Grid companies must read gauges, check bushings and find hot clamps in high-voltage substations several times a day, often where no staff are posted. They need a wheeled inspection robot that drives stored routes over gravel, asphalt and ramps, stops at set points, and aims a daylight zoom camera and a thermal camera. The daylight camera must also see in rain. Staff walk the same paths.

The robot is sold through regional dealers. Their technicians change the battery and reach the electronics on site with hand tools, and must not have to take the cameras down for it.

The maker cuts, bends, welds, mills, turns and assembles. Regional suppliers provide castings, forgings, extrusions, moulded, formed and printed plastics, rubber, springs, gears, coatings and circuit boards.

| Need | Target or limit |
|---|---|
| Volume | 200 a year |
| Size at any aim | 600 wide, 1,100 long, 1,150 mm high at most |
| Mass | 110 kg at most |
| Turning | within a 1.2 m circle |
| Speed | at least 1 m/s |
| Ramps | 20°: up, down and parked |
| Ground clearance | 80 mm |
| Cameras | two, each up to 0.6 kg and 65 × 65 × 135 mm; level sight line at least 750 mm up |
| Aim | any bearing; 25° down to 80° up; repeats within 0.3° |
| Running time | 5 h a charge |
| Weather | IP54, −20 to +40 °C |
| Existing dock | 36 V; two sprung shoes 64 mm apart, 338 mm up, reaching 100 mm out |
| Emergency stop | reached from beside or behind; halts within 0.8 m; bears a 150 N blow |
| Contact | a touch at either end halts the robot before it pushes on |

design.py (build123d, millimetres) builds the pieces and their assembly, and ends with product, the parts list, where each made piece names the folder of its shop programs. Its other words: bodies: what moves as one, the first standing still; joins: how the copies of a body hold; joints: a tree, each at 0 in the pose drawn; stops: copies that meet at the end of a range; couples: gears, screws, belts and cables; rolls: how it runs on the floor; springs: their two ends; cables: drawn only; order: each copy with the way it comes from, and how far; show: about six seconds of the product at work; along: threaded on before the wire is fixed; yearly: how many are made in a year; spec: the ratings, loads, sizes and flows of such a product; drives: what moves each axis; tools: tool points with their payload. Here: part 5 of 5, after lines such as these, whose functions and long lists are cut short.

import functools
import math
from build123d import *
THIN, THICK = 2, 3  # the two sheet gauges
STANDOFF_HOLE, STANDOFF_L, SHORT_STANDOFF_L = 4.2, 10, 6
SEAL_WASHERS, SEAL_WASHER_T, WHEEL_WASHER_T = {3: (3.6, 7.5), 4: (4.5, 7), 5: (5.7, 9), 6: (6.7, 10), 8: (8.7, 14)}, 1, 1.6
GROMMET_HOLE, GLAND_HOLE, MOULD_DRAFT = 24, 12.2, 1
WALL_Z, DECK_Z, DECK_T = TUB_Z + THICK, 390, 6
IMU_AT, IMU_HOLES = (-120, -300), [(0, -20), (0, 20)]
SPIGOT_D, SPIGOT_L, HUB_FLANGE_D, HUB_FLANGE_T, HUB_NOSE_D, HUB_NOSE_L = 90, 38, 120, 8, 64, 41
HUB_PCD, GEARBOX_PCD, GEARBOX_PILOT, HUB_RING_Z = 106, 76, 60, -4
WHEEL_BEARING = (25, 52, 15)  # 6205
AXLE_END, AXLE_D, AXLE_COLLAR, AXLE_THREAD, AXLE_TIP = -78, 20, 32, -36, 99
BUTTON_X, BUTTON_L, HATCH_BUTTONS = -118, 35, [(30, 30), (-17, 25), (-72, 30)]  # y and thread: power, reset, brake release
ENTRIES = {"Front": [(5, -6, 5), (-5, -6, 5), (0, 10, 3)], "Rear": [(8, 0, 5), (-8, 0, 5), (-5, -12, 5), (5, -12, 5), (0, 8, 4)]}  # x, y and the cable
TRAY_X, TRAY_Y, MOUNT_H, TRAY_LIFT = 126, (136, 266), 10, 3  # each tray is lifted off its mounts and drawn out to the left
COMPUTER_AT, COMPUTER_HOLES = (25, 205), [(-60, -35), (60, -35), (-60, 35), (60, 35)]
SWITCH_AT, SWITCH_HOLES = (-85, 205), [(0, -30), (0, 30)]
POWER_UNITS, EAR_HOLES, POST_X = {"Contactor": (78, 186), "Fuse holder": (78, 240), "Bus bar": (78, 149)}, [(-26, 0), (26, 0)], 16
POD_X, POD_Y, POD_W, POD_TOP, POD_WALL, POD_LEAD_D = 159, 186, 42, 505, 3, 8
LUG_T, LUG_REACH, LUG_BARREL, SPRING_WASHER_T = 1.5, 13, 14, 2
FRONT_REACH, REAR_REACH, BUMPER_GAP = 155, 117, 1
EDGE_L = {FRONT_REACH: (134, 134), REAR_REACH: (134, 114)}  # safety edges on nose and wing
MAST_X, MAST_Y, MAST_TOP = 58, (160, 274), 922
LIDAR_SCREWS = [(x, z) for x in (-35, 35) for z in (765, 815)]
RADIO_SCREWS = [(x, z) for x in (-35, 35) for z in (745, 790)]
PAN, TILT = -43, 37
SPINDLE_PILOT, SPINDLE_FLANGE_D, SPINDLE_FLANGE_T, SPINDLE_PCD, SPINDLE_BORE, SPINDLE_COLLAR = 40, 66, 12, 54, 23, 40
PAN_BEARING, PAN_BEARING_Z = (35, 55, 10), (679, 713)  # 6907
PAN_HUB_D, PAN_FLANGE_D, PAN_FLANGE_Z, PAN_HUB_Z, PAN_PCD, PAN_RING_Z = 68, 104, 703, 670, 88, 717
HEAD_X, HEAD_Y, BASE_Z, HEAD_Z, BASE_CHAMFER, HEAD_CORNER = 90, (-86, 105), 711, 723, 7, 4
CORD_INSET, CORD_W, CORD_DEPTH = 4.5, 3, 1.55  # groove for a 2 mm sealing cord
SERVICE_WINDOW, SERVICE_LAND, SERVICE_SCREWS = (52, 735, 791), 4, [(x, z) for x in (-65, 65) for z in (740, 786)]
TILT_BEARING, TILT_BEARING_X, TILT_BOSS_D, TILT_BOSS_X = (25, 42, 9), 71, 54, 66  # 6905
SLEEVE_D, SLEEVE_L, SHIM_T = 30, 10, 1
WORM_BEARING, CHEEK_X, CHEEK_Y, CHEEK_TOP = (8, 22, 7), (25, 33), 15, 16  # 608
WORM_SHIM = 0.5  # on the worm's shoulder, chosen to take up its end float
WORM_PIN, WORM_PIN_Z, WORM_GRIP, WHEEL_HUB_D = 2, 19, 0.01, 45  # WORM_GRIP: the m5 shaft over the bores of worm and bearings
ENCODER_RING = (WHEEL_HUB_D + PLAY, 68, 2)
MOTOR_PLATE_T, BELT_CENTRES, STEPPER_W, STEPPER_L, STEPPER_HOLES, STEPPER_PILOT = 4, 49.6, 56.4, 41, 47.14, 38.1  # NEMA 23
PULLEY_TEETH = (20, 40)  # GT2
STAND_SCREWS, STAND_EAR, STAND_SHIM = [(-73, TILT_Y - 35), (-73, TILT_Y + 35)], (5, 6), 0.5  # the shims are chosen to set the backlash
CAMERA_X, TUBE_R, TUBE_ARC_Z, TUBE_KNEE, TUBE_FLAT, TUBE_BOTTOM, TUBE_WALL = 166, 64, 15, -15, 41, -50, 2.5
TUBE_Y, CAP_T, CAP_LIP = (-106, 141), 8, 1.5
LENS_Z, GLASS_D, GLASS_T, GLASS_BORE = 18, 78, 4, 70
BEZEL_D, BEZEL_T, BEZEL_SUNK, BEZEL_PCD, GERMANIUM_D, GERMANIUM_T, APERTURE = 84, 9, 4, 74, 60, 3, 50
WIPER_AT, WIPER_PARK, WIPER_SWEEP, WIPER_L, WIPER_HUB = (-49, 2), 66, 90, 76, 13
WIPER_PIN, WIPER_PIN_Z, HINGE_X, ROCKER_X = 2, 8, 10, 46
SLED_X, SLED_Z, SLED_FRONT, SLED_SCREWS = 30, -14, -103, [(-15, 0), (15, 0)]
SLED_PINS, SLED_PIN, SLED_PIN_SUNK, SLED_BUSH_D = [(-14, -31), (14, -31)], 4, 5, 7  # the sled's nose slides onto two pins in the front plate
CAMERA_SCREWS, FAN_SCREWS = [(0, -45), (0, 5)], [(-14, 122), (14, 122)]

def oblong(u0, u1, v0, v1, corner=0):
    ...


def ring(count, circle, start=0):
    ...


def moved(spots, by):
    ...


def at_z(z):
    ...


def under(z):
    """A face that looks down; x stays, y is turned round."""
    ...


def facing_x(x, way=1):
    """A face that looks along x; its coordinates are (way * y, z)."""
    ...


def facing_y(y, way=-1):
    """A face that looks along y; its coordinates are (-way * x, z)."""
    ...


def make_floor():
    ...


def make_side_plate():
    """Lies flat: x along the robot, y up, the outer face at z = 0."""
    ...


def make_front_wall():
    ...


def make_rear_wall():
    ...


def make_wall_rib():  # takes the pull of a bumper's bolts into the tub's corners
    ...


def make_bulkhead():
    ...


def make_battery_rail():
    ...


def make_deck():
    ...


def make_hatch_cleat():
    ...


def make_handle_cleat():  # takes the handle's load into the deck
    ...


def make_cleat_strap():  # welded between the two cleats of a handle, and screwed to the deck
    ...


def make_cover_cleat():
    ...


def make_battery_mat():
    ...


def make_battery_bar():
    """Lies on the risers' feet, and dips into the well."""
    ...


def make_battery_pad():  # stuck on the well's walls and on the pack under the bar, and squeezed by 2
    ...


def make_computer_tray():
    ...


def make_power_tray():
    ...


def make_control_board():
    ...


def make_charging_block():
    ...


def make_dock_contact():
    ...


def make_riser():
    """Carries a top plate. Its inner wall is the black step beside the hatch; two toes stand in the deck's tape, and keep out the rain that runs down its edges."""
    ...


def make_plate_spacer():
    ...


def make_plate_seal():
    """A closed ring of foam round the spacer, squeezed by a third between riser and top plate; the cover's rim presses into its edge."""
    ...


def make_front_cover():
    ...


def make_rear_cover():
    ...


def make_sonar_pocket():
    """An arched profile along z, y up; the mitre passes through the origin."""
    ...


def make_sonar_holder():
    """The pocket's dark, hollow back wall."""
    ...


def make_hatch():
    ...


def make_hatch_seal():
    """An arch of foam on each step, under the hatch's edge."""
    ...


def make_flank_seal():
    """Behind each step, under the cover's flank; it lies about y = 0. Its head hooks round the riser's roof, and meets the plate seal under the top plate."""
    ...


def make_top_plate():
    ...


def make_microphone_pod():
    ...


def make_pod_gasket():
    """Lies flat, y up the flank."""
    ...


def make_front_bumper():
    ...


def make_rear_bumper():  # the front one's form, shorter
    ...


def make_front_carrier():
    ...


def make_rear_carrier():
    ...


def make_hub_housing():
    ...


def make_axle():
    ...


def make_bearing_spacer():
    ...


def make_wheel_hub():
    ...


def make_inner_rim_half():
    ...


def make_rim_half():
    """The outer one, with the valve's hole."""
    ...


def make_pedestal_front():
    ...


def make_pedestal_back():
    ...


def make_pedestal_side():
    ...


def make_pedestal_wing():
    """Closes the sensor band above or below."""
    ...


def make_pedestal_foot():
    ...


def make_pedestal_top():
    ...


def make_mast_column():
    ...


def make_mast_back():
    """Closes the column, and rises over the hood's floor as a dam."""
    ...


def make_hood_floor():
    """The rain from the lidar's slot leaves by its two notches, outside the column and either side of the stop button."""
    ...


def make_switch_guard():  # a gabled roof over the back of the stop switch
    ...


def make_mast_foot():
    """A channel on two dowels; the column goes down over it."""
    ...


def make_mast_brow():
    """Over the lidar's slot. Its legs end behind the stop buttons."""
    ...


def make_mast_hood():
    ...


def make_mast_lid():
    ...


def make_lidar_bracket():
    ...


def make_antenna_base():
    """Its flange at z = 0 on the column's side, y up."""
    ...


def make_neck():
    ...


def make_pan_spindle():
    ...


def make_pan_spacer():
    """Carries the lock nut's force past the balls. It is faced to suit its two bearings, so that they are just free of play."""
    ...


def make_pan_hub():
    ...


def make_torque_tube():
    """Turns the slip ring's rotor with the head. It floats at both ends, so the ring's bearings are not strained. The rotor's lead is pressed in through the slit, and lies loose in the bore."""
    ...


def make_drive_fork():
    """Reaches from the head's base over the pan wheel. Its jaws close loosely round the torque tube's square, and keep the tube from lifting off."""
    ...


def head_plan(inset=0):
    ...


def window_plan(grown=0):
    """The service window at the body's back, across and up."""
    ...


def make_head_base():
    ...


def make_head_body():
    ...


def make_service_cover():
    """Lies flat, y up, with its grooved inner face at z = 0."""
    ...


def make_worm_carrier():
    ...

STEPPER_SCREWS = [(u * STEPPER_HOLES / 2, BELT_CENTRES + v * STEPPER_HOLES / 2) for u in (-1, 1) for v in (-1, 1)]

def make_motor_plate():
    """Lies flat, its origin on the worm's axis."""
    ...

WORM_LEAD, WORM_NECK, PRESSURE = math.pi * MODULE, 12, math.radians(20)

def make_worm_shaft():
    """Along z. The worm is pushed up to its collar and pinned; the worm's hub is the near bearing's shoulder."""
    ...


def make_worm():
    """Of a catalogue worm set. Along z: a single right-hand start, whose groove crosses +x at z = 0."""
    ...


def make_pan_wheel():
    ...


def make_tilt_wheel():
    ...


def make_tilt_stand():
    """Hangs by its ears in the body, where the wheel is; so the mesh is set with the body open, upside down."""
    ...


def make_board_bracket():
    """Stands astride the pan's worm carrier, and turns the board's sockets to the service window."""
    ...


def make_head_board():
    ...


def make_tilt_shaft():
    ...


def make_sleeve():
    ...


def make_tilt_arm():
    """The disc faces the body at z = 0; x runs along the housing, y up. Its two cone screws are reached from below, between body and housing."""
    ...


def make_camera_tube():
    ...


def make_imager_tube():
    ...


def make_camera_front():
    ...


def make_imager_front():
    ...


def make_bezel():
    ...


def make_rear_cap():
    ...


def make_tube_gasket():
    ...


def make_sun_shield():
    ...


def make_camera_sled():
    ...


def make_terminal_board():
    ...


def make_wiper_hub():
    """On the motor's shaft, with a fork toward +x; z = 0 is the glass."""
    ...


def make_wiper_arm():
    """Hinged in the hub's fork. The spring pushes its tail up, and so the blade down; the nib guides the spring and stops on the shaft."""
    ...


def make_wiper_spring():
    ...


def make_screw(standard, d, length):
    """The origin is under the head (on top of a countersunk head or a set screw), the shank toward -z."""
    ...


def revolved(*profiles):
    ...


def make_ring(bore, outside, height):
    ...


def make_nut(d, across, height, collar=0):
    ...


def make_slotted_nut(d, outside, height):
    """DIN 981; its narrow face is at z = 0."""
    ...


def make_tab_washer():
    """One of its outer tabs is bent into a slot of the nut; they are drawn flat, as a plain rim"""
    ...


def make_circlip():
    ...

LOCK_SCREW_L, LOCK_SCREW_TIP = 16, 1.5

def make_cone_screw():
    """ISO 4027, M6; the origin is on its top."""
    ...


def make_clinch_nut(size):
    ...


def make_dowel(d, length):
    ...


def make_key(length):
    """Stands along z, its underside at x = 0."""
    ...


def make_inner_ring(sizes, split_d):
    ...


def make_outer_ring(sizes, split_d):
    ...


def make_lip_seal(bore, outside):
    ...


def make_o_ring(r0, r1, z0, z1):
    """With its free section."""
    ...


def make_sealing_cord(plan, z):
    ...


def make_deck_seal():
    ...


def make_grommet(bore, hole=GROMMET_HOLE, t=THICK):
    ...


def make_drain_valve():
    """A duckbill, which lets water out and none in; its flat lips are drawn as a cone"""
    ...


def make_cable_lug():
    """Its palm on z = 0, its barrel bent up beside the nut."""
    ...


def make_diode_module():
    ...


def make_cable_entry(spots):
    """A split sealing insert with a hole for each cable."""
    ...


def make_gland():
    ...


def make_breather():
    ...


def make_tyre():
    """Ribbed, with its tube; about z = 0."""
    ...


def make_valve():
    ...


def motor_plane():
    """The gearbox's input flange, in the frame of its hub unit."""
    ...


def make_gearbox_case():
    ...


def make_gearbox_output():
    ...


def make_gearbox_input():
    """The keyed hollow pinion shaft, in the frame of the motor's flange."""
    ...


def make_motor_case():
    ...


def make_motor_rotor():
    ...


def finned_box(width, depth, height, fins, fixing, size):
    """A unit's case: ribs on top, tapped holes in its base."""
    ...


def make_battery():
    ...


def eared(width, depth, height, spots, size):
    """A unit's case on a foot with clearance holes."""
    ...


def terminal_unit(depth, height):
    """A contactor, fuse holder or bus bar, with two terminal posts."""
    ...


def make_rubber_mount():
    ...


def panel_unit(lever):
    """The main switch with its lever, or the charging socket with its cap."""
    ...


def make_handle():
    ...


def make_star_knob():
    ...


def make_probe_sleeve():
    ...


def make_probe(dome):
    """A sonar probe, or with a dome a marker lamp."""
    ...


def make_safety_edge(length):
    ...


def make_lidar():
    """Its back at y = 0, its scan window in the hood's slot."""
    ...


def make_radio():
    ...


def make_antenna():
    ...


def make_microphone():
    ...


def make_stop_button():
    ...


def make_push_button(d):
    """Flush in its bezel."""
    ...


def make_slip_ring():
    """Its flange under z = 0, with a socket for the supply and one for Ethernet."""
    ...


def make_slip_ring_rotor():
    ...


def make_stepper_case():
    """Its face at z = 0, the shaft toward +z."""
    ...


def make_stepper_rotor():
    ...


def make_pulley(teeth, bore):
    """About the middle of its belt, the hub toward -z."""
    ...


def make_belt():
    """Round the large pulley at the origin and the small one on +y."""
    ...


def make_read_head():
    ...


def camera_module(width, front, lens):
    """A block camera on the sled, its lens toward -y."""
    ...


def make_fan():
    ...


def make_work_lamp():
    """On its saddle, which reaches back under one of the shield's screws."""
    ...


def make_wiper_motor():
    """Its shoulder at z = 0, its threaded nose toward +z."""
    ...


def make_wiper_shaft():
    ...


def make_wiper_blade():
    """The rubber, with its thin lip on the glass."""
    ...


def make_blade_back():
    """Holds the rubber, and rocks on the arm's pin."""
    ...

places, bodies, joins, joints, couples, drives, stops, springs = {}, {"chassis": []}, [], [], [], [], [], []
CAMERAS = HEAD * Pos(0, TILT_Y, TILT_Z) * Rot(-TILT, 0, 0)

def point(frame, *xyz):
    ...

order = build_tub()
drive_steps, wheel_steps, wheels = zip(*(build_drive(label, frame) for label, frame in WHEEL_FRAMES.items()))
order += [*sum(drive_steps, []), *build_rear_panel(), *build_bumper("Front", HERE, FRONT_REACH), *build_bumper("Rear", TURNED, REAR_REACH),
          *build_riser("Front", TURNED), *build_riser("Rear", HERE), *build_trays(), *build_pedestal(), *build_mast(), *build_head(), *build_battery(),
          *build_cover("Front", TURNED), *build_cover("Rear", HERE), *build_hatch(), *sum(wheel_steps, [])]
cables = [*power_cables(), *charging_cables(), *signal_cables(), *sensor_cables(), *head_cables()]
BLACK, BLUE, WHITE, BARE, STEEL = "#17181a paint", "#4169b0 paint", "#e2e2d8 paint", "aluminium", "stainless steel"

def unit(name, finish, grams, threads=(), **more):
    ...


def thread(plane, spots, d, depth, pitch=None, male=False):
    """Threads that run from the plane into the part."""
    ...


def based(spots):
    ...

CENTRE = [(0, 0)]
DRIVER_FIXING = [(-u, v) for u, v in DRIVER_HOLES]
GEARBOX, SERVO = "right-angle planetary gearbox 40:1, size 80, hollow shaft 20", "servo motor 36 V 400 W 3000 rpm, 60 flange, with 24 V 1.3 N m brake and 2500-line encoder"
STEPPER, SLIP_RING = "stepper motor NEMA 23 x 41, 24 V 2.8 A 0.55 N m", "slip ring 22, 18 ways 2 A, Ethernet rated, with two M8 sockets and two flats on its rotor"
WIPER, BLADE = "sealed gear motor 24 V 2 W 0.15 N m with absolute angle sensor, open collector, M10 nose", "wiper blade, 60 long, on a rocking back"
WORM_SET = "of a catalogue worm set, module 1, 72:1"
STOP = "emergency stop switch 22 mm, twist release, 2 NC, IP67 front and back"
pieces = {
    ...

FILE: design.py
    **{f"Key 6x6x{length}": unit(f"parallel key DIN 6885 A 6x6x{length}", "steel", round(0.26 * length)) for length in (10, 18, 25)},
    **{f"Lip seal {size}": unit(f"shaft seal {size}x7 NBR", "black rubber", 14, material="rubber NBR") for size in ("32x52", "40x55", "30x42")},
    "Lock nut KM5": unit("lock nut KM5 M25x1.5", "steel", 25, thread(at_z(7), CENTRE, 25, 7, 1.5)),
    "Lock nut KM7": unit("lock nut KM7 M35x1.5", "steel", 53, thread(at_z(8), CENTRE, 35, 8, 1.5)),
    "Tab washer": unit("tab washer DIN 5406 MB7", "steel", 13), "Circlip": unit("internal retaining clip DIN 472 42x1.75", "blackened steel", 5, material="spring steel", flexible=True),
    "Worm": unit(f"worm {WORM_SET}, 16 x 8 bore, case hardened and ground", "steel", 35),
    "Pan wheel": unit(f"worm wheel {WORM_SET}, throated, CuSn12, bore 35 with keyway", "bronze", 400),
    "Tilt wheel": unit(f"worm wheel {WORM_SET}, throated, CuSn12, bore 25 with keyway", "bronze", 455),
    "Spring washer M8": unit("conical spring washer DIN 6796 8", STEEL, 3),  # drawn pressed flat
    "Cable lug": unit("angled tubular cable lug M8, tinned copper", "silver", 5),
    "Worm shim": unit("shim ring DIN 988 8x14x0.5", "steel", 0.4), "Stand shim": unit("shim ring DIN 988 5x10x0.5", "steel", 0.2),
    "Cone screw": unit("set screw ISO 4027 M6x16, cone point", STEEL, 2.5, thread(Plane.XY, CENTRE, 6, LOCK_SCREW_L - 2.5, male=True)),
    "Hub O-ring": unit("O-ring 86x2 NBR", "black rubber", 1, material="rubber NBR"), "Window O-ring": unit("O-ring 57x1.5 EPDM", "black rubber", 1, material="rubber EPDM"),
    "Pan O-ring": unit("O-ring 64x2 NBR", "black rubber", 1, material="rubber NBR"), "Deck seal": unit("foam tape 5x3, EPDM, self-adhesive", "black rubber", 5, material="foam"),
    "Dock grommet": unit("membrane grommet 24 EPDM, sealing on a 5 mm cable", "black rubber", 3, material="rubber EPDM"),
    "Sealing cord": unit("O-ring 220x2 EPDM", "black rubber", 3, material="rubber EPDM"), "Grommet": unit("grommet 24/20 EPDM", "black rubber", 2, material="rubber EPDM"),
    "Cover cord": unit("O-ring 105x2 EPDM", "black rubber", 1.4, material="rubber EPDM"),
    "Pod grommet": unit("membrane grommet 8 EPDM, sealing on a 3 mm cable", "black rubber", 0.4, material="rubber EPDM"),
    "Sled bush": unit("grommet 7/4 EPDM", "black rubber", 0.3, material="rubber EPDM"),
    "Drain valve": unit("duckbill drain grommet 12 EPDM", "black rubber", 1, material="rubber EPDM"),
    "Breather": unit("pressure vent M12x1.5", "black plastic", 3, thread(Plane.XY, CENTRE, 12, 8, male=True)),
    **{f"{end} cable entry": unit(f"cable entry grommet 44, EPDM, {len(spots)} ways", "black rubber", 15, material="rubber EPDM") for end, spots in ENTRIES.items()},
    "Gland nut": unit("gland lock nut M12x1.5", "brass", 3, thread(at_z(4), CENTRE, 12, 4)),
    "Tyre": unit("ribbed pneumatic tyre 13x3.50-6 with tube", "#2a2b2d rubber", 1500, material="rubber NR"),
    "Valve": unit("tyre valve TR13 of the tube, with cap", "black rubber", 8, material="rubber EPDM"),
    "Gearbox case": unit(GEARBOX, BARE, 1450, thread(motor_plane(), ring(4, 70, 45), 5, 12) + thread(at_z(-SPIGOT_L), ring(4, GEARBOX_PCD, 45), 6, 14)),
    "Gearbox output": unit(GEARBOX, "steel", 350), "Gearbox input": unit(GEARBOX, "steel", 100),
    "Servo motor": unit(SERVO, "black paint", 1350), "Servo rotor": unit(SERVO, "steel", 350),
    "Servo driver": unit("servo driver 20-60 V, 10 A, 25 A peak, CAN, with a 24 V 2 W logic supply, quick-stop and limit inputs", "black paint", 320, thread(under(0), based(DRIVER_FIXING), 3, 10)),
    "Battery": unit("LiFePO4 battery pack 36 V 50 Ah in a flame-retardant box, with BMS protection, thermistors, a charge counter on CAN and a fused charge port", "#30506a paint", 17000),
    "Computer": unit("fanless computer 12 V 25 W, for -20 to 70 C", "dark grey paint", 900, thread(under(0), based(COMPUTER_HOLES), 4, 10)),
    "Ethernet switch": unit("Ethernet switch, 8 ports, 12 V 3 W", "dark grey paint", 180, thread(under(0), based(SWITCH_HOLES), 4, 10)),
    "Contactor": unit("DC contactor 48 V 80 A, coil 24 V 3 W", "black plastic", 260, thread(under(0), EAR_HOLES, 4, 10)),
    "Fuse holder": unit("fuse holder with 50 A 58 V fuse", "#c0281e plastic", 70, thread(under(0), EAR_HOLES, 4, 10)),
    "Bus bar": unit("negative bus bar 100 A with two terminal posts", "black plastic", 60, thread(under(0), EAR_HOLES, 4, 10)),
    "Inertial unit": unit("inertial sensor 5 V, USB", "#d06a18 paint", 50),
    "Rubber mount": unit("rubber mount 15x10 M4, stud and nut", "black rubber", 5, thread(Plane.XY, CENTRE, 4, DECK_T, male=True) + thread(at_z(MOUNT_H), CENTRE, 4, 7.5)),
    "Main switch": unit("battery isolator switch 48 V 100 A", "#c0281e plastic", 90), "Charging socket": unit("charging socket 2-pole 48 V 20 A with cap and an NC auxiliary contact", "black plastic", 60),
    "Charging diodes": unit("dual Schottky diode module 100 V 2 x 40 A, SOT-227, insulated base", "black plastic", 30),
    "Handle": unit("bow handle 100, stainless, counterbored for M5", "chrome", 150),
    "Star knob": unit("star knob 36 with stud M6x14", "black plastic", 18, thread(Plane.XY, CENTRE, 6, 14, male=True)),
    "Sonar": unit("ultrasonic sensor 12 V 0.2 W, 3 m, 60 degree cone, sealed", "black plastic", 10), "Sonar probe": unit("ultrasonic probe 12 V 0.2 W, push-in", "white plastic", 10),
    "Probe sleeve": unit("grommet 19/15 EPDM", "dark grey rubber", 1, material="rubber EPDM"), "Marker lamp": unit("LED marker lamp 12 V 1 W, push-in", "white plastic", 10),
    **{f"Safety edge {length}": unit(f"safety edge switch 22x13 on its rail, {length} long, four-wire, the last of a bumper with its 8k2 end resistor", "black rubber", length // 3) for length in EDGE_L[REAR_REACH]},
    "Lidar": unit("2D lidar sensor 24 V 10 W, 190 degrees, IP67", "#202830 paint", 1100, thread(facing_y(0), LIDAR_SCREWS, 5, 10)),
    "Radio": unit("wireless bridge 5.8 GHz, 24 V 6 W, IP66", "black paint", 650, thread(facing_y(MAST_Y[0], 1), RADIO_SCREWS, 4, 10)),
    "Antenna": unit("whip antenna 5.8 GHz, M8 stud", "grey plastic", 25, thread(Plane.XY, CENTRE, 8, 12, male=True)),
    "Microphone": unit("outdoor microphone 12 V", "dark grey plastic", 15),
    "Stop button": unit(STOP, "#c0281e plastic", 55, thread(Plane.XY, CENTRE, 22, 16, 1.5, True)),
    "Stop button nut": unit("ring nut M22x1.5", "black plastic", 3, thread(at_z(5), CENTRE, 22, 5, 1.5)),
    **{f"Push button {d}": unit(f"push button switch {d} mm, IP67, 2 NO", STEEL, 2 * d, thread(Plane.XY, CENTRE, d, 14, 1, True)) for _, d in HATCH_BUTTONS},
    **{f"Ring nut M{d}": unit(f"ring nut M{d}x1", "brass", d // 3, thread(at_z(4), CENTRE, d, 4, 1)) for _, d in HATCH_BUTTONS},
    "Slip ring": unit(SLIP_RING, "black plastic", 45), "Slip ring rotor": unit(SLIP_RING, "brass", 10),
    "Stepper": unit(STEPPER, "black paint", 350, thread(Plane.XY, moved(STEPPER_SCREWS, (0, -BELT_CENTRES)), 4, 8)), "Stepper rotor": unit(STEPPER, "steel", 110),
    "Pulley 20T": unit("GT2 pulley 20 teeth, bore 6.35", BARE, 5, thread(facing_x(8), [(0, -7.5)], 3, 4.8)),
    "Pulley 40T": unit("GT2 pulley 40 teeth, bore 8", BARE, 13, thread(facing_x(8), [(0, -7.5)], 3, 4)),
    "Belt": unit("toothed belt GT2 160x6", "black rubber", 2, material="rubber CR"),
    "Encoder ring": unit("magnetic encoder ring 68x45", "blackened steel", 27), "Encoder head": unit("absolute encoder read head 3.3 V, 17 bit", "green plastic", 4),
    "Zoom camera": unit("block camera 1080p, 30x zoom, 12 V 5 W", "black paint", 420, thread(under(SLED_Z), based(CAMERA_SCREWS), 4, 8)),
    "Thermal imager": unit("thermal camera 640x480 with motor focus, 12 V 4 W", "black paint", 520, thread(under(SLED_Z), based(CAMERA_SCREWS), 4, 8)),
    "Fan": unit("fan 40 mm 12 V 1 W on a foot", "black plastic", 20, thread(under(SLED_Z), based(FAN_SCREWS), 3, 7.5)),
    "Glass": unit("window glass 78x4", "#39414f clear", 48, material="glass"), "Germanium window": unit("germanium window 60x3, hard carbon outside, anti-reflection inside, 8-14 um", "#a4a9b4 paint", 45, material="glass"),
    "Work lamp": unit("LED spot lamp 12 V 6 W, IP66, on a saddle", WHITE, 180),
    "Wiper motor": unit(WIPER, "steel", 45, thread(at_z(CAP_T), CENTRE, 10, CAP_T, male=True)), "Wiper shaft": unit(WIPER, "steel", 3),
    "Wiper blade": unit(BLADE, "black rubber", 0.4, material="rubber EPDM"), "Blade back": unit(BLADE, "black plastic", 0.7),
}


def copies(piece, shape):
    return [place * shape for place in places[piece]]


if __name__ == "__main__":
    assembly = Compound(children=[
        *copies("Floor", make_floor()),  # Floor
        *copies("Side plate", make_side_plate()),  # Side plate
        *copies("Bulkhead", make_bulkhead()),  # Bulkhead
        *copies("Battery rail", make_battery_rail()),  # Battery rail
        *copies("Front wall", make_front_wall()),  # Front wall
        *copies("Rear wall", make_rear_wall()),  # Rear wall
        *copies("Wall rib", make_wall_rib()),  # Wall rib
        *copies("Deck", make_deck()),  # Deck
        *copies("Hatch cleat", make_hatch_cleat()),  # Hatch cleat
        *copies("Cover cleat", make_cover_cleat()),  # Cover cleat
        *copies("Handle cleat", make_handle_cleat()),  # Handle cleat
        *copies("Cleat strap", make_cleat_strap()),  # Cleat strap
        *copies("Drain valve", make_drain_valve()),  # Drain valve
        *copies("Stud M4x10", make_dowel(4, 10)),  # Stud M4x10
        *copies("Charging diodes", make_diode_module()),  # Charging diodes
        *copies("Nut M4", make_nut(4, 7, 3.2)),  # Nut M4
        *copies("Clinch nut M6", make_clinch_nut(6)),  # Clinch nut M6
        *copies("Clinch nut M5", make_clinch_nut(5)),  # Clinch nut M5
        *copies("Clinch nut M4", make_clinch_nut(4)),  # Clinch nut M4
        *copies("Deck seal", make_deck_seal()),  # Deck seal
        *copies("Dock grommet", make_grommet(4.8)),  # Dock grommet
        *copies("Gland", make_gland()),  # Gland
        *copies("Gland nut", make_nut(12, 15, 4)),  # Gland nut
        *copies("Breather", make_breather()),  # Breather
        *copies("Servo driver", finned_box(96, 116, 30, 9, DRIVER_FIXING, 3)),  # Servo driver
        *copies("Countersunk M3x10", make_screw("ISO10642", 3, 10)),  # Countersunk M3x10
        *copies("Hub housing", make_hub_housing()),  # Hub housing
        *copies("Axle", make_axle()),  # Axle
        *copies("Key 6x6x25", make_key(25)),  # Key 6x6x25
        *copies("Bearing 6205 inner", make_inner_ring(WHEEL_BEARING, 33.6)),  # Bearing 6205 inner

        *copies("Bearing 6205 outer", make_outer_ring(WHEEL_BEARING, 33.6)),  # Bearing 6205 outer
        *copies("Lip seal 32x52", make_lip_seal(AXLE_COLLAR, WHEEL_BEARING[1])),  # Lip seal 32x52
        *copies("Bearing spacer", make_bearing_spacer()),  # Bearing spacer
        *copies("Lock nut KM5", make_slotted_nut(25, 38, 7)),  # Lock nut KM5
        *copies("Hub O-ring", make_o_ring(SPIGOT_D / 2 - 1.6, SPIGOT_D / 2 + 0.4, -1, 1)),  # Hub O-ring
        *copies("Gearbox case", make_gearbox_case()),  # Gearbox case
        *copies("Gearbox output", make_gearbox_output()),  # Gearbox output
        *copies("Gearbox input", make_gearbox_input()),  # Gearbox input
        *copies("Servo motor", make_motor_case()),  # Servo motor
        *copies("Servo rotor", make_motor_rotor()),  # Servo rotor
        *copies("Cap screw M5x16", make_screw("ISO4762", 5, 16)),  # Cap screw M5x16
        *copies("Cap screw M6x16", make_screw("ISO4762", 6, 16)),  # Cap screw M6x16
        *copies("Seal washer M6", make_ring(*SEAL_WASHERS[6], SEAL_WASHER_T)),  # Seal washer M6
        *copies("Cap screw M6x55", make_screw("ISO4762", 6, 55)),  # Cap screw M6x55
        *copies("Rim half", make_rim_half()),  # Rim half
        *copies("Inner rim half", make_inner_rim_half()),  # Inner rim half
        *copies("Tyre", make_tyre()),  # Tyre
        *copies("Valve", make_valve()),  # Valve
        *copies("Wheel hub", make_wheel_hub()),  # Wheel hub
        *copies("Washer M12", make_ring(13, 30, 6)),  # Washer M12
        *copies("Lock nut M12", make_nut(12, 18, 10.8, 3.6)),  # Lock nut M12
        *copies("Washer M8", make_ring(8.4, 16, WHEEL_WASHER_T)),  # Washer M8
        *copies("Bolt M8x16", make_screw("ISO4017", 8, 16)),  # Bolt M8x16
        *copies("Charging block", make_charging_block()),  # Charging block
        *copies("Dock contact", make_dock_contact()),  # Dock contact
        *copies("Cable lug", make_cable_lug()),  # Cable lug
        *copies("Spring washer M8", make_ring(8.4, 18, SPRING_WASHER_T)),  # Spring washer M8
        *copies("Nut M8", make_nut(8, 13, 6.8)),  # Nut M8
        *copies("Cap screw M5x25", make_screw("ISO4762", 5, 25)),  # Cap screw M5x25
        *copies("Main switch", panel_unit(True)),  # Main switch
        *copies("Button screw M4x8", make_screw("ISO7380", 4, 8)),  # Button screw M4x8
        *copies("Charging socket", panel_unit(False)),  # Charging socket
        *copies("Front carrier", make_front_carrier()),  # Front carrier
        *copies("Front bumper", make_front_bumper()),  # Front bumper
        *copies("Safety edge 134", make_safety_edge(EDGE_L[REAR_REACH][0])),  # Safety edge 134
        *copies("Button screw M4x10", make_screw("ISO7380", 4, 10)),  # Button screw M4x10
        *copies("Probe sleeve", make_probe_sleeve()),  # Probe sleeve
        *copies("Marker lamp", make_probe(6)),  # Marker lamp
        *copies("Cap screw M6x12", make_screw("ISO4762", 6, 12)),  # Cap screw M6x12
        *copies("Rear carrier", make_rear_carrier()),  # Rear carrier
        *copies("Rear bumper", make_rear_bumper()),  # Rear bumper
        *copies("Safety edge 114", make_safety_edge(EDGE_L[REAR_REACH][1])),  # Safety edge 114
        *copies("Computer tray", make_computer_tray()),  # Computer tray
        *copies("Computer", finned_box(150, 96, 44, 14, COMPUTER_HOLES, 4)),  # Computer
        *copies("Ethernet switch", finned_box(44, 76, 28, 0, SWITCH_HOLES, 4)),  # Ethernet switch
        *copies("Power tray", make_power_tray()),  # Power tray
        *copies("Standoff M3x10", make_ring(3, STANDOFF_HOLE, STANDOFF_L)),  # Standoff M3x10
        *copies("Standoff M3x6", make_ring(3, STANDOFF_HOLE, SHORT_STANDOFF_L)),  # Standoff M3x6
        *copies("Control board", make_control_board()),  # Control board
        *copies("Button screw M3x6", make_screw("ISO7380", 3, 6)),  # Button screw M3x6
        *copies("Contactor", terminal_unit(44, 40)),  # Contactor
        *copies("Fuse holder", terminal_unit(26, 22)),  # Fuse holder
        *copies("Bus bar", terminal_unit(26, 12)),  # Bus bar
        *copies("Inertial unit", eared(30, 28, 20, IMU_HOLES, 4)),  # Inertial unit
        *copies("Rubber mount", make_rubber_mount()),  # Rubber mount
        *copies("Riser", make_riser()),  # Riser
        *copies("Top plate", make_top_plate()),  # Top plate
        *copies("Grommet", make_grommet(GROMMET_HOLE - 4)),  # Grommet
        *copies("Flank seal", make_flank_seal()),  # Flank seal
        *copies("Cap screw M5x10", make_screw("ISO4762", 5, 10)),  # Cap screw M5x10
        *copies("Hatch seal", make_hatch_seal()),  # Hatch seal
        *copies("Plate spacer", make_plate_spacer()),  # Plate spacer
        *copies("Plate seal", make_plate_seal()),  # Plate seal
        *copies("Countersunk M5x16", make_screw("ISO10642", 5, 16)),  # Countersunk M5x16
        *copies("Front cable entry", make_cable_entry(ENTRIES["Front"])),  # Front cable entry
        *copies("Rear cable entry", make_cable_entry(ENTRIES["Rear"])),  # Rear cable entry
        *copies("Pedestal back", make_pedestal_back()),  # Pedestal back
        *copies("Pedestal side", make_pedestal_side()),  # Pedestal side
        *copies("Pedestal front", make_pedestal_front()),  # Pedestal front
        *copies("Pedestal foot", make_pedestal_foot()),  # Pedestal foot
        *copies("Pedestal top", make_pedestal_top()),  # Pedestal top
        *copies("Pedestal wing", make_pedestal_wing()),  # Pedestal wing
        *copies("Stud M6x20", make_dowel(6, 20)),  # Stud M6x20
        *copies("Sonar probe", make_probe(0)),  # Sonar probe
        *copies("Mast column", make_mast_column()),  # Mast column
        *copies("Mast foot", make_mast_foot()),  # Mast foot
        *copies("Mast back", make_mast_back()),  # Mast back
        *copies("Switch guard", make_switch_guard()),  # Switch guard
        *copies("Stop button", make_stop_button()),  # Stop button
        *copies("Stop button nut", make_nut(22, 27, 5)),  # Stop button nut
        *copies("Radio", make_radio()),  # Radio
        *copies("Antenna base", make_antenna_base()),  # Antenna base
        *copies("Antenna", make_antenna()),  # Antenna
        *copies("Thin nut M8", make_nut(8, 13, 4)),  # Thin nut M8
        *copies("Lidar bracket", make_lidar_bracket()),  # Lidar bracket
        *copies("Lidar", make_lidar()),  # Lidar
        *copies("Mast hood", make_mast_hood()),  # Mast hood
        *copies("Hood floor", make_hood_floor()),  # Hood floor
        *copies("Countersunk M4x10", make_screw("ISO10642", 4, 10)),  # Countersunk M4x10
        *copies("Mast brow", make_mast_brow()),  # Mast brow
        *copies("Mast lid", make_mast_lid()),  # Mast lid
        *copies("Button screw M4x12", make_screw("ISO7380", 4, 12)),  # Button screw M4x12
        *copies("Battery", make_battery()),  # Battery
        *copies("Battery pad", make_battery_pad()),  # Battery pad
        *copies("Battery mat", make_battery_mat()),  # Battery mat
        *copies("Battery bar", make_battery_bar()),  # Battery bar
        *copies("Cap screw M5x12", make_screw("ISO4762", 5, 12)),  # Cap screw M5x12
        *copies("Pan spindle", make_pan_spindle()),  # Pan spindle
        *copies("Pan hub", make_pan_hub()),  # Pan hub
        *copies("Pan spacer", make_pan_spacer()),  # Pan spacer
        *copies("Head base", make_head_base()),  # Head base
        *copies("Slip ring", make_slip_ring()),  # Slip ring
        *copies("Slip ring rotor", make_slip_ring_rotor()),  # Slip ring rotor
        *copies("Torque tube", make_torque_tube()),  # Torque tube
        *copies("Drive fork", make_drive_fork()),  # Drive fork
        *copies("Bearing 6907 inner", make_inner_ring(PAN_BEARING, 42)),  # Bearing 6907 inner
        *copies("Bearing 6907 outer", make_outer_ring(PAN_BEARING, 42)),  # Bearing 6907 outer
        *copies("Pan wheel", make_pan_wheel()),  # Pan wheel
        *copies("Encoder ring", make_ring(*ENCODER_RING)),  # Encoder ring
        *copies("Tilt wheel", make_tilt_wheel()),  # Tilt wheel
        *copies("Lip seal 40x55", make_lip_seal(SPINDLE_COLLAR, PAN_BEARING[1])),  # Lip seal 40x55
        *copies("Pan O-ring", make_o_ring(PAN_HUB_D / 2 - 1.6, PAN_HUB_D / 2 + 0.4, -1, 1)),  # Pan O-ring
        *copies("Dowel 4x16", make_dowel(4, 16)),  # Dowel 4x16
        *copies("Worm carrier", make_worm_carrier()),  # Worm carrier
        *copies("Worm", make_worm()),  # Worm
        *copies("Worm shaft", make_worm_shaft()),  # Worm shaft
        *copies("Dowel 2x12", make_dowel(WORM_PIN, WORM_NECK)),  # Dowel 2x12
        *copies("Worm shim", make_ring(8.1, 14, WORM_SHIM)),  # Worm shim
        *copies("Bearing 608 inner", make_inner_ring(WORM_BEARING, 12.5)),  # Bearing 608 inner
        *copies("Bearing 608 outer", make_outer_ring(WORM_BEARING, 12.5)),  # Bearing 608 outer
        *copies("Stepper", make_stepper_case()),  # Stepper
        *copies("Stepper rotor", make_stepper_rotor()),  # Stepper rotor
        *copies("Pulley 40T", make_pulley(PULLEY_TEETH[1], WORM_BEARING[0])),  # Pulley 40T
        *copies("Pulley 20T", make_pulley(PULLEY_TEETH[0], 6.35)),  # Pulley 20T
        *copies("Belt", make_belt()),  # Belt
        *copies("Encoder head", make_read_head()),  # Encoder head
        *copies("Motor plate", make_motor_plate()),  # Motor plate
        *copies("Set screw M3x5", make_screw("ISO4026", 3, 5)),  # Set screw M3x5
        *copies("Tilt stand", make_tilt_stand()),  # Tilt stand
        *copies("Stand shim", make_ring(5.1, 10, STAND_SHIM)),  # Stand shim
        *copies("Board bracket", make_board_bracket()),  # Board bracket
        *copies("Neck", make_neck()),  # Neck
        *copies("Button screw M3x8", make_screw("ISO7380", 3, 8)),  # Button screw M3x8
        *copies("Key 6x6x18", make_key(18)),  # Key 6x6x18
        *copies("Lock nut KM7", make_slotted_nut(35, 52, 8)),  # Lock nut KM7
        *copies("Tab washer", make_tab_washer()),  # Tab washer
        *copies("Head board", make_head_board()),  # Head board
        *copies("Seal washer M5", make_ring(*SEAL_WASHERS[5], SEAL_WASHER_T)),  # Seal washer M5
        *copies("Sealing cord", make_sealing_cord(head_plan(CORD_INSET), HEAD_Z)),  # Sealing cord
        *copies("Service cover", make_service_cover()),  # Service cover
        *copies("Cover cord", make_sealing_cord(window_plan(SERVICE_LAND), 0)),  # Cover cord
        *copies("Head body", make_head_body()),  # Head body
        *copies("Tilt shaft", make_tilt_shaft()),  # Tilt shaft
        *copies("Sleeve", make_sleeve()),  # Sleeve
        *copies("Bearing 6905 inner", make_inner_ring(TILT_BEARING, 30.5)),  # Bearing 6905 inner
        *copies("Bearing 6905 outer", make_outer_ring(TILT_BEARING, 30.5)),  # Bearing 6905 outer
        *copies("Circlip", make_circlip()),  # Circlip
        *copies("Lip seal 30x42", make_lip_seal(SLEEVE_D, TILT_BEARING[1])),  # Lip seal 30x42
        *copies("Shim", make_ring(25.1, 35, SHIM_T)),  # Shim
        *copies("Key 6x6x10", make_key(10)),  # Key 6x6x10
        *copies("Dowel 5x10", make_dowel(5, 10)),  # Dowel 5x10
        *copies("Camera tube", make_camera_tube()),  # Camera tube
        *copies("Tilt arm", make_tilt_arm()),  # Tilt arm
        *copies("Cone screw", make_cone_screw()),  # Cone screw
        *copies("Countersunk M4x16", make_screw("ISO10642", 4, 16)),  # Countersunk M4x16
        *copies("Camera front", make_camera_front()),  # Camera front
        *copies("Wiper motor", make_wiper_motor()),  # Wiper motor
        *copies("Wiper shaft", make_wiper_shaft()),  # Wiper shaft
        *copies("Wiper hub", make_wiper_hub()),  # Wiper hub
        *copies("Wiper spring", make_wiper_spring()),  # Wiper spring
        *copies("Dowel 2x8", make_dowel(WIPER_PIN, 8)),  # Dowel 2x8
        *copies("Dowel 2x6", make_dowel(WIPER_PIN, 6)),  # Dowel 2x6
        *copies("Wiper arm", make_wiper_arm()),  # Wiper arm
        *copies("Glass", revolved(oblong(0, GLASS_D / 2, 0, GLASS_T))),  # Glass
        *copies("Wiper blade", make_wiper_blade()),  # Wiper blade
        *copies("Blade back", make_blade_back()),  # Blade back
        *copies("Camera sled", make_camera_sled()),  # Camera sled
        *copies("Sled bush", make_grommet(SLED_PIN - 0.2, SLED_BUSH_D, THIN)),  # Sled bush
        *copies("Terminal board", make_terminal_board()),  # Terminal board
        *copies("Rear cap", make_rear_cap()),  # Rear cap
        *copies("Zoom camera", camera_module(54, -62, 60)),  # Zoom camera
        *copies("Fan", make_fan()),  # Fan
        *copies("Tube gasket", make_tube_gasket()),  # Tube gasket
        *copies("Countersunk M4x20", make_screw("ISO10642", 4, 20)),  # Countersunk M4x20
        *copies("Sun shield", make_sun_shield()),  # Sun shield
        *copies("Work lamp", make_work_lamp()),  # Work lamp
        *copies("Imager tube", make_imager_tube()),  # Imager tube
        *copies("Imager front", make_imager_front()),  # Imager front
        *copies("Window O-ring", make_o_ring(28.55, 30.05, 0, 1.5)),  # Window O-ring
        *copies("Germanium window", revolved(oblong(0, GERMANIUM_D / 2, 0, GERMANIUM_T))),  # Germanium window
        *copies("Bezel", make_bezel()),  # Bezel
        *copies("Seal washer M3", make_ring(*SEAL_WASHERS[3], SEAL_WASHER_T)),  # Seal washer M3
        *copies("Button screw M3x10", make_screw("ISO7380", 3, 10)),  # Button screw M3x10
        *copies("Thermal imager", camera_module(62, -58, 56)),  # Thermal imager
        *copies("Nut M6", make_nut(6, 10, 5.2)),  # Nut M6
        *copies("Front cover", make_front_cover()),  # Front cover
        *copies("Sonar pocket", make_sonar_pocket()),  # Sonar pocket
        *copies("Sonar holder", make_sonar_holder()),  # Sonar holder
        *copies("Sonar", make_probe(0)),  # Sonar
        *copies("Seal washer M4", make_ring(*SEAL_WASHERS[4], SEAL_WASHER_T)),  # Seal washer M4
        *copies("Cover screw M4x8", make_screw("ISO7380", 4, 8)),  # Cover screw M4x8
        *copies("Seal washer M8", make_ring(*SEAL_WASHERS[8], SEAL_WASHER_T)),  # Seal washer M8
        *copies("Handle", make_handle()),  # Handle
        *copies("Cap screw M5x20", make_screw("ISO4762", 5, 20)),  # Cap screw M5x20
        *copies("Rear cover", make_rear_cover()),  # Rear cover
        *copies("Cover screw M3x3", make_screw("ISO7380", 3, 3)),  # Cover screw M3x3
        *copies("Microphone pod", make_microphone_pod()),  # Microphone pod
        *copies("Pod gasket", make_pod_gasket()),  # Pod gasket
        *copies("Pod grommet", make_grommet(2.8, POD_LEAD_D, THIN)),  # Pod grommet
        *copies("Tapping screw 3.5x13", make_screw("TAPPING", 3.5, 13)),  # Tapping screw 3.5x13
        *copies("Tapping screw 3.5x9.5", make_screw("TAPPING", 3.5, 9.5)),  # Tapping screw 3.5x9.5
        *copies("Microphone", make_microphone()),  # Microphone
        *copies("Hatch", make_hatch()),  # Hatch
        *copies("Push button 30", make_push_button(30)),  # Push button 30
        *copies("Push button 25", make_push_button(25)),  # Push button 25
        *copies("Ring nut M30", make_nut(30, 34, 4)),  # Ring nut M30
        *copies("Ring nut M25", make_nut(25, 29, 4)),  # Ring nut M25
        *copies("Star knob", make_star_knob()),  # Star knob
    ])

product = {
    "name": "Substation inspection robot", "yearly": 200,
    "pieces": pieces, "bodies": bodies, "joins": joins, "joints": joints, "couples": couples, "drives": drives, "cables": cables, "order": order,
    "stops": stops, "springs": springs,
    "rolls": {"along": [0, -1, 0], "wheels": list(wheels)},
    "tools": [{"on": "Camera sled-1", "at": list(point(CAMERAS, -CAMERA_X, -40, LENS_Z)), "payload_kg": 0.6},
              {"on": "Camera sled-2", "at": list(point(CAMERAS, CAMERA_X, -40, LENS_Z)), "payload_kg": 0.6}],
    "show": [{"move": {"roll": 900, "pan": -PAN, "tilt": -TILT}, "seconds": 2},
             {"move": {"pan": 100 - PAN, "tilt": 30}, "seconds": 2},
             {"move": {"wiper": -WIPER_SWEEP}, "seconds": 0.5}, {"move": {"wiper": 0}, "seconds": 0.5},
             {"move": {"pan": -20, "tilt": -20 - TILT}, "seconds": 2},
             {"move": {"roll": 0, "pan": 0, "tilt": 0}, "seconds": 1.5}],
    "spec": {"grams": 91000,
             "size": [542, 994, None], "volts": 36, "ip": 54, "run_hours": 5},
}
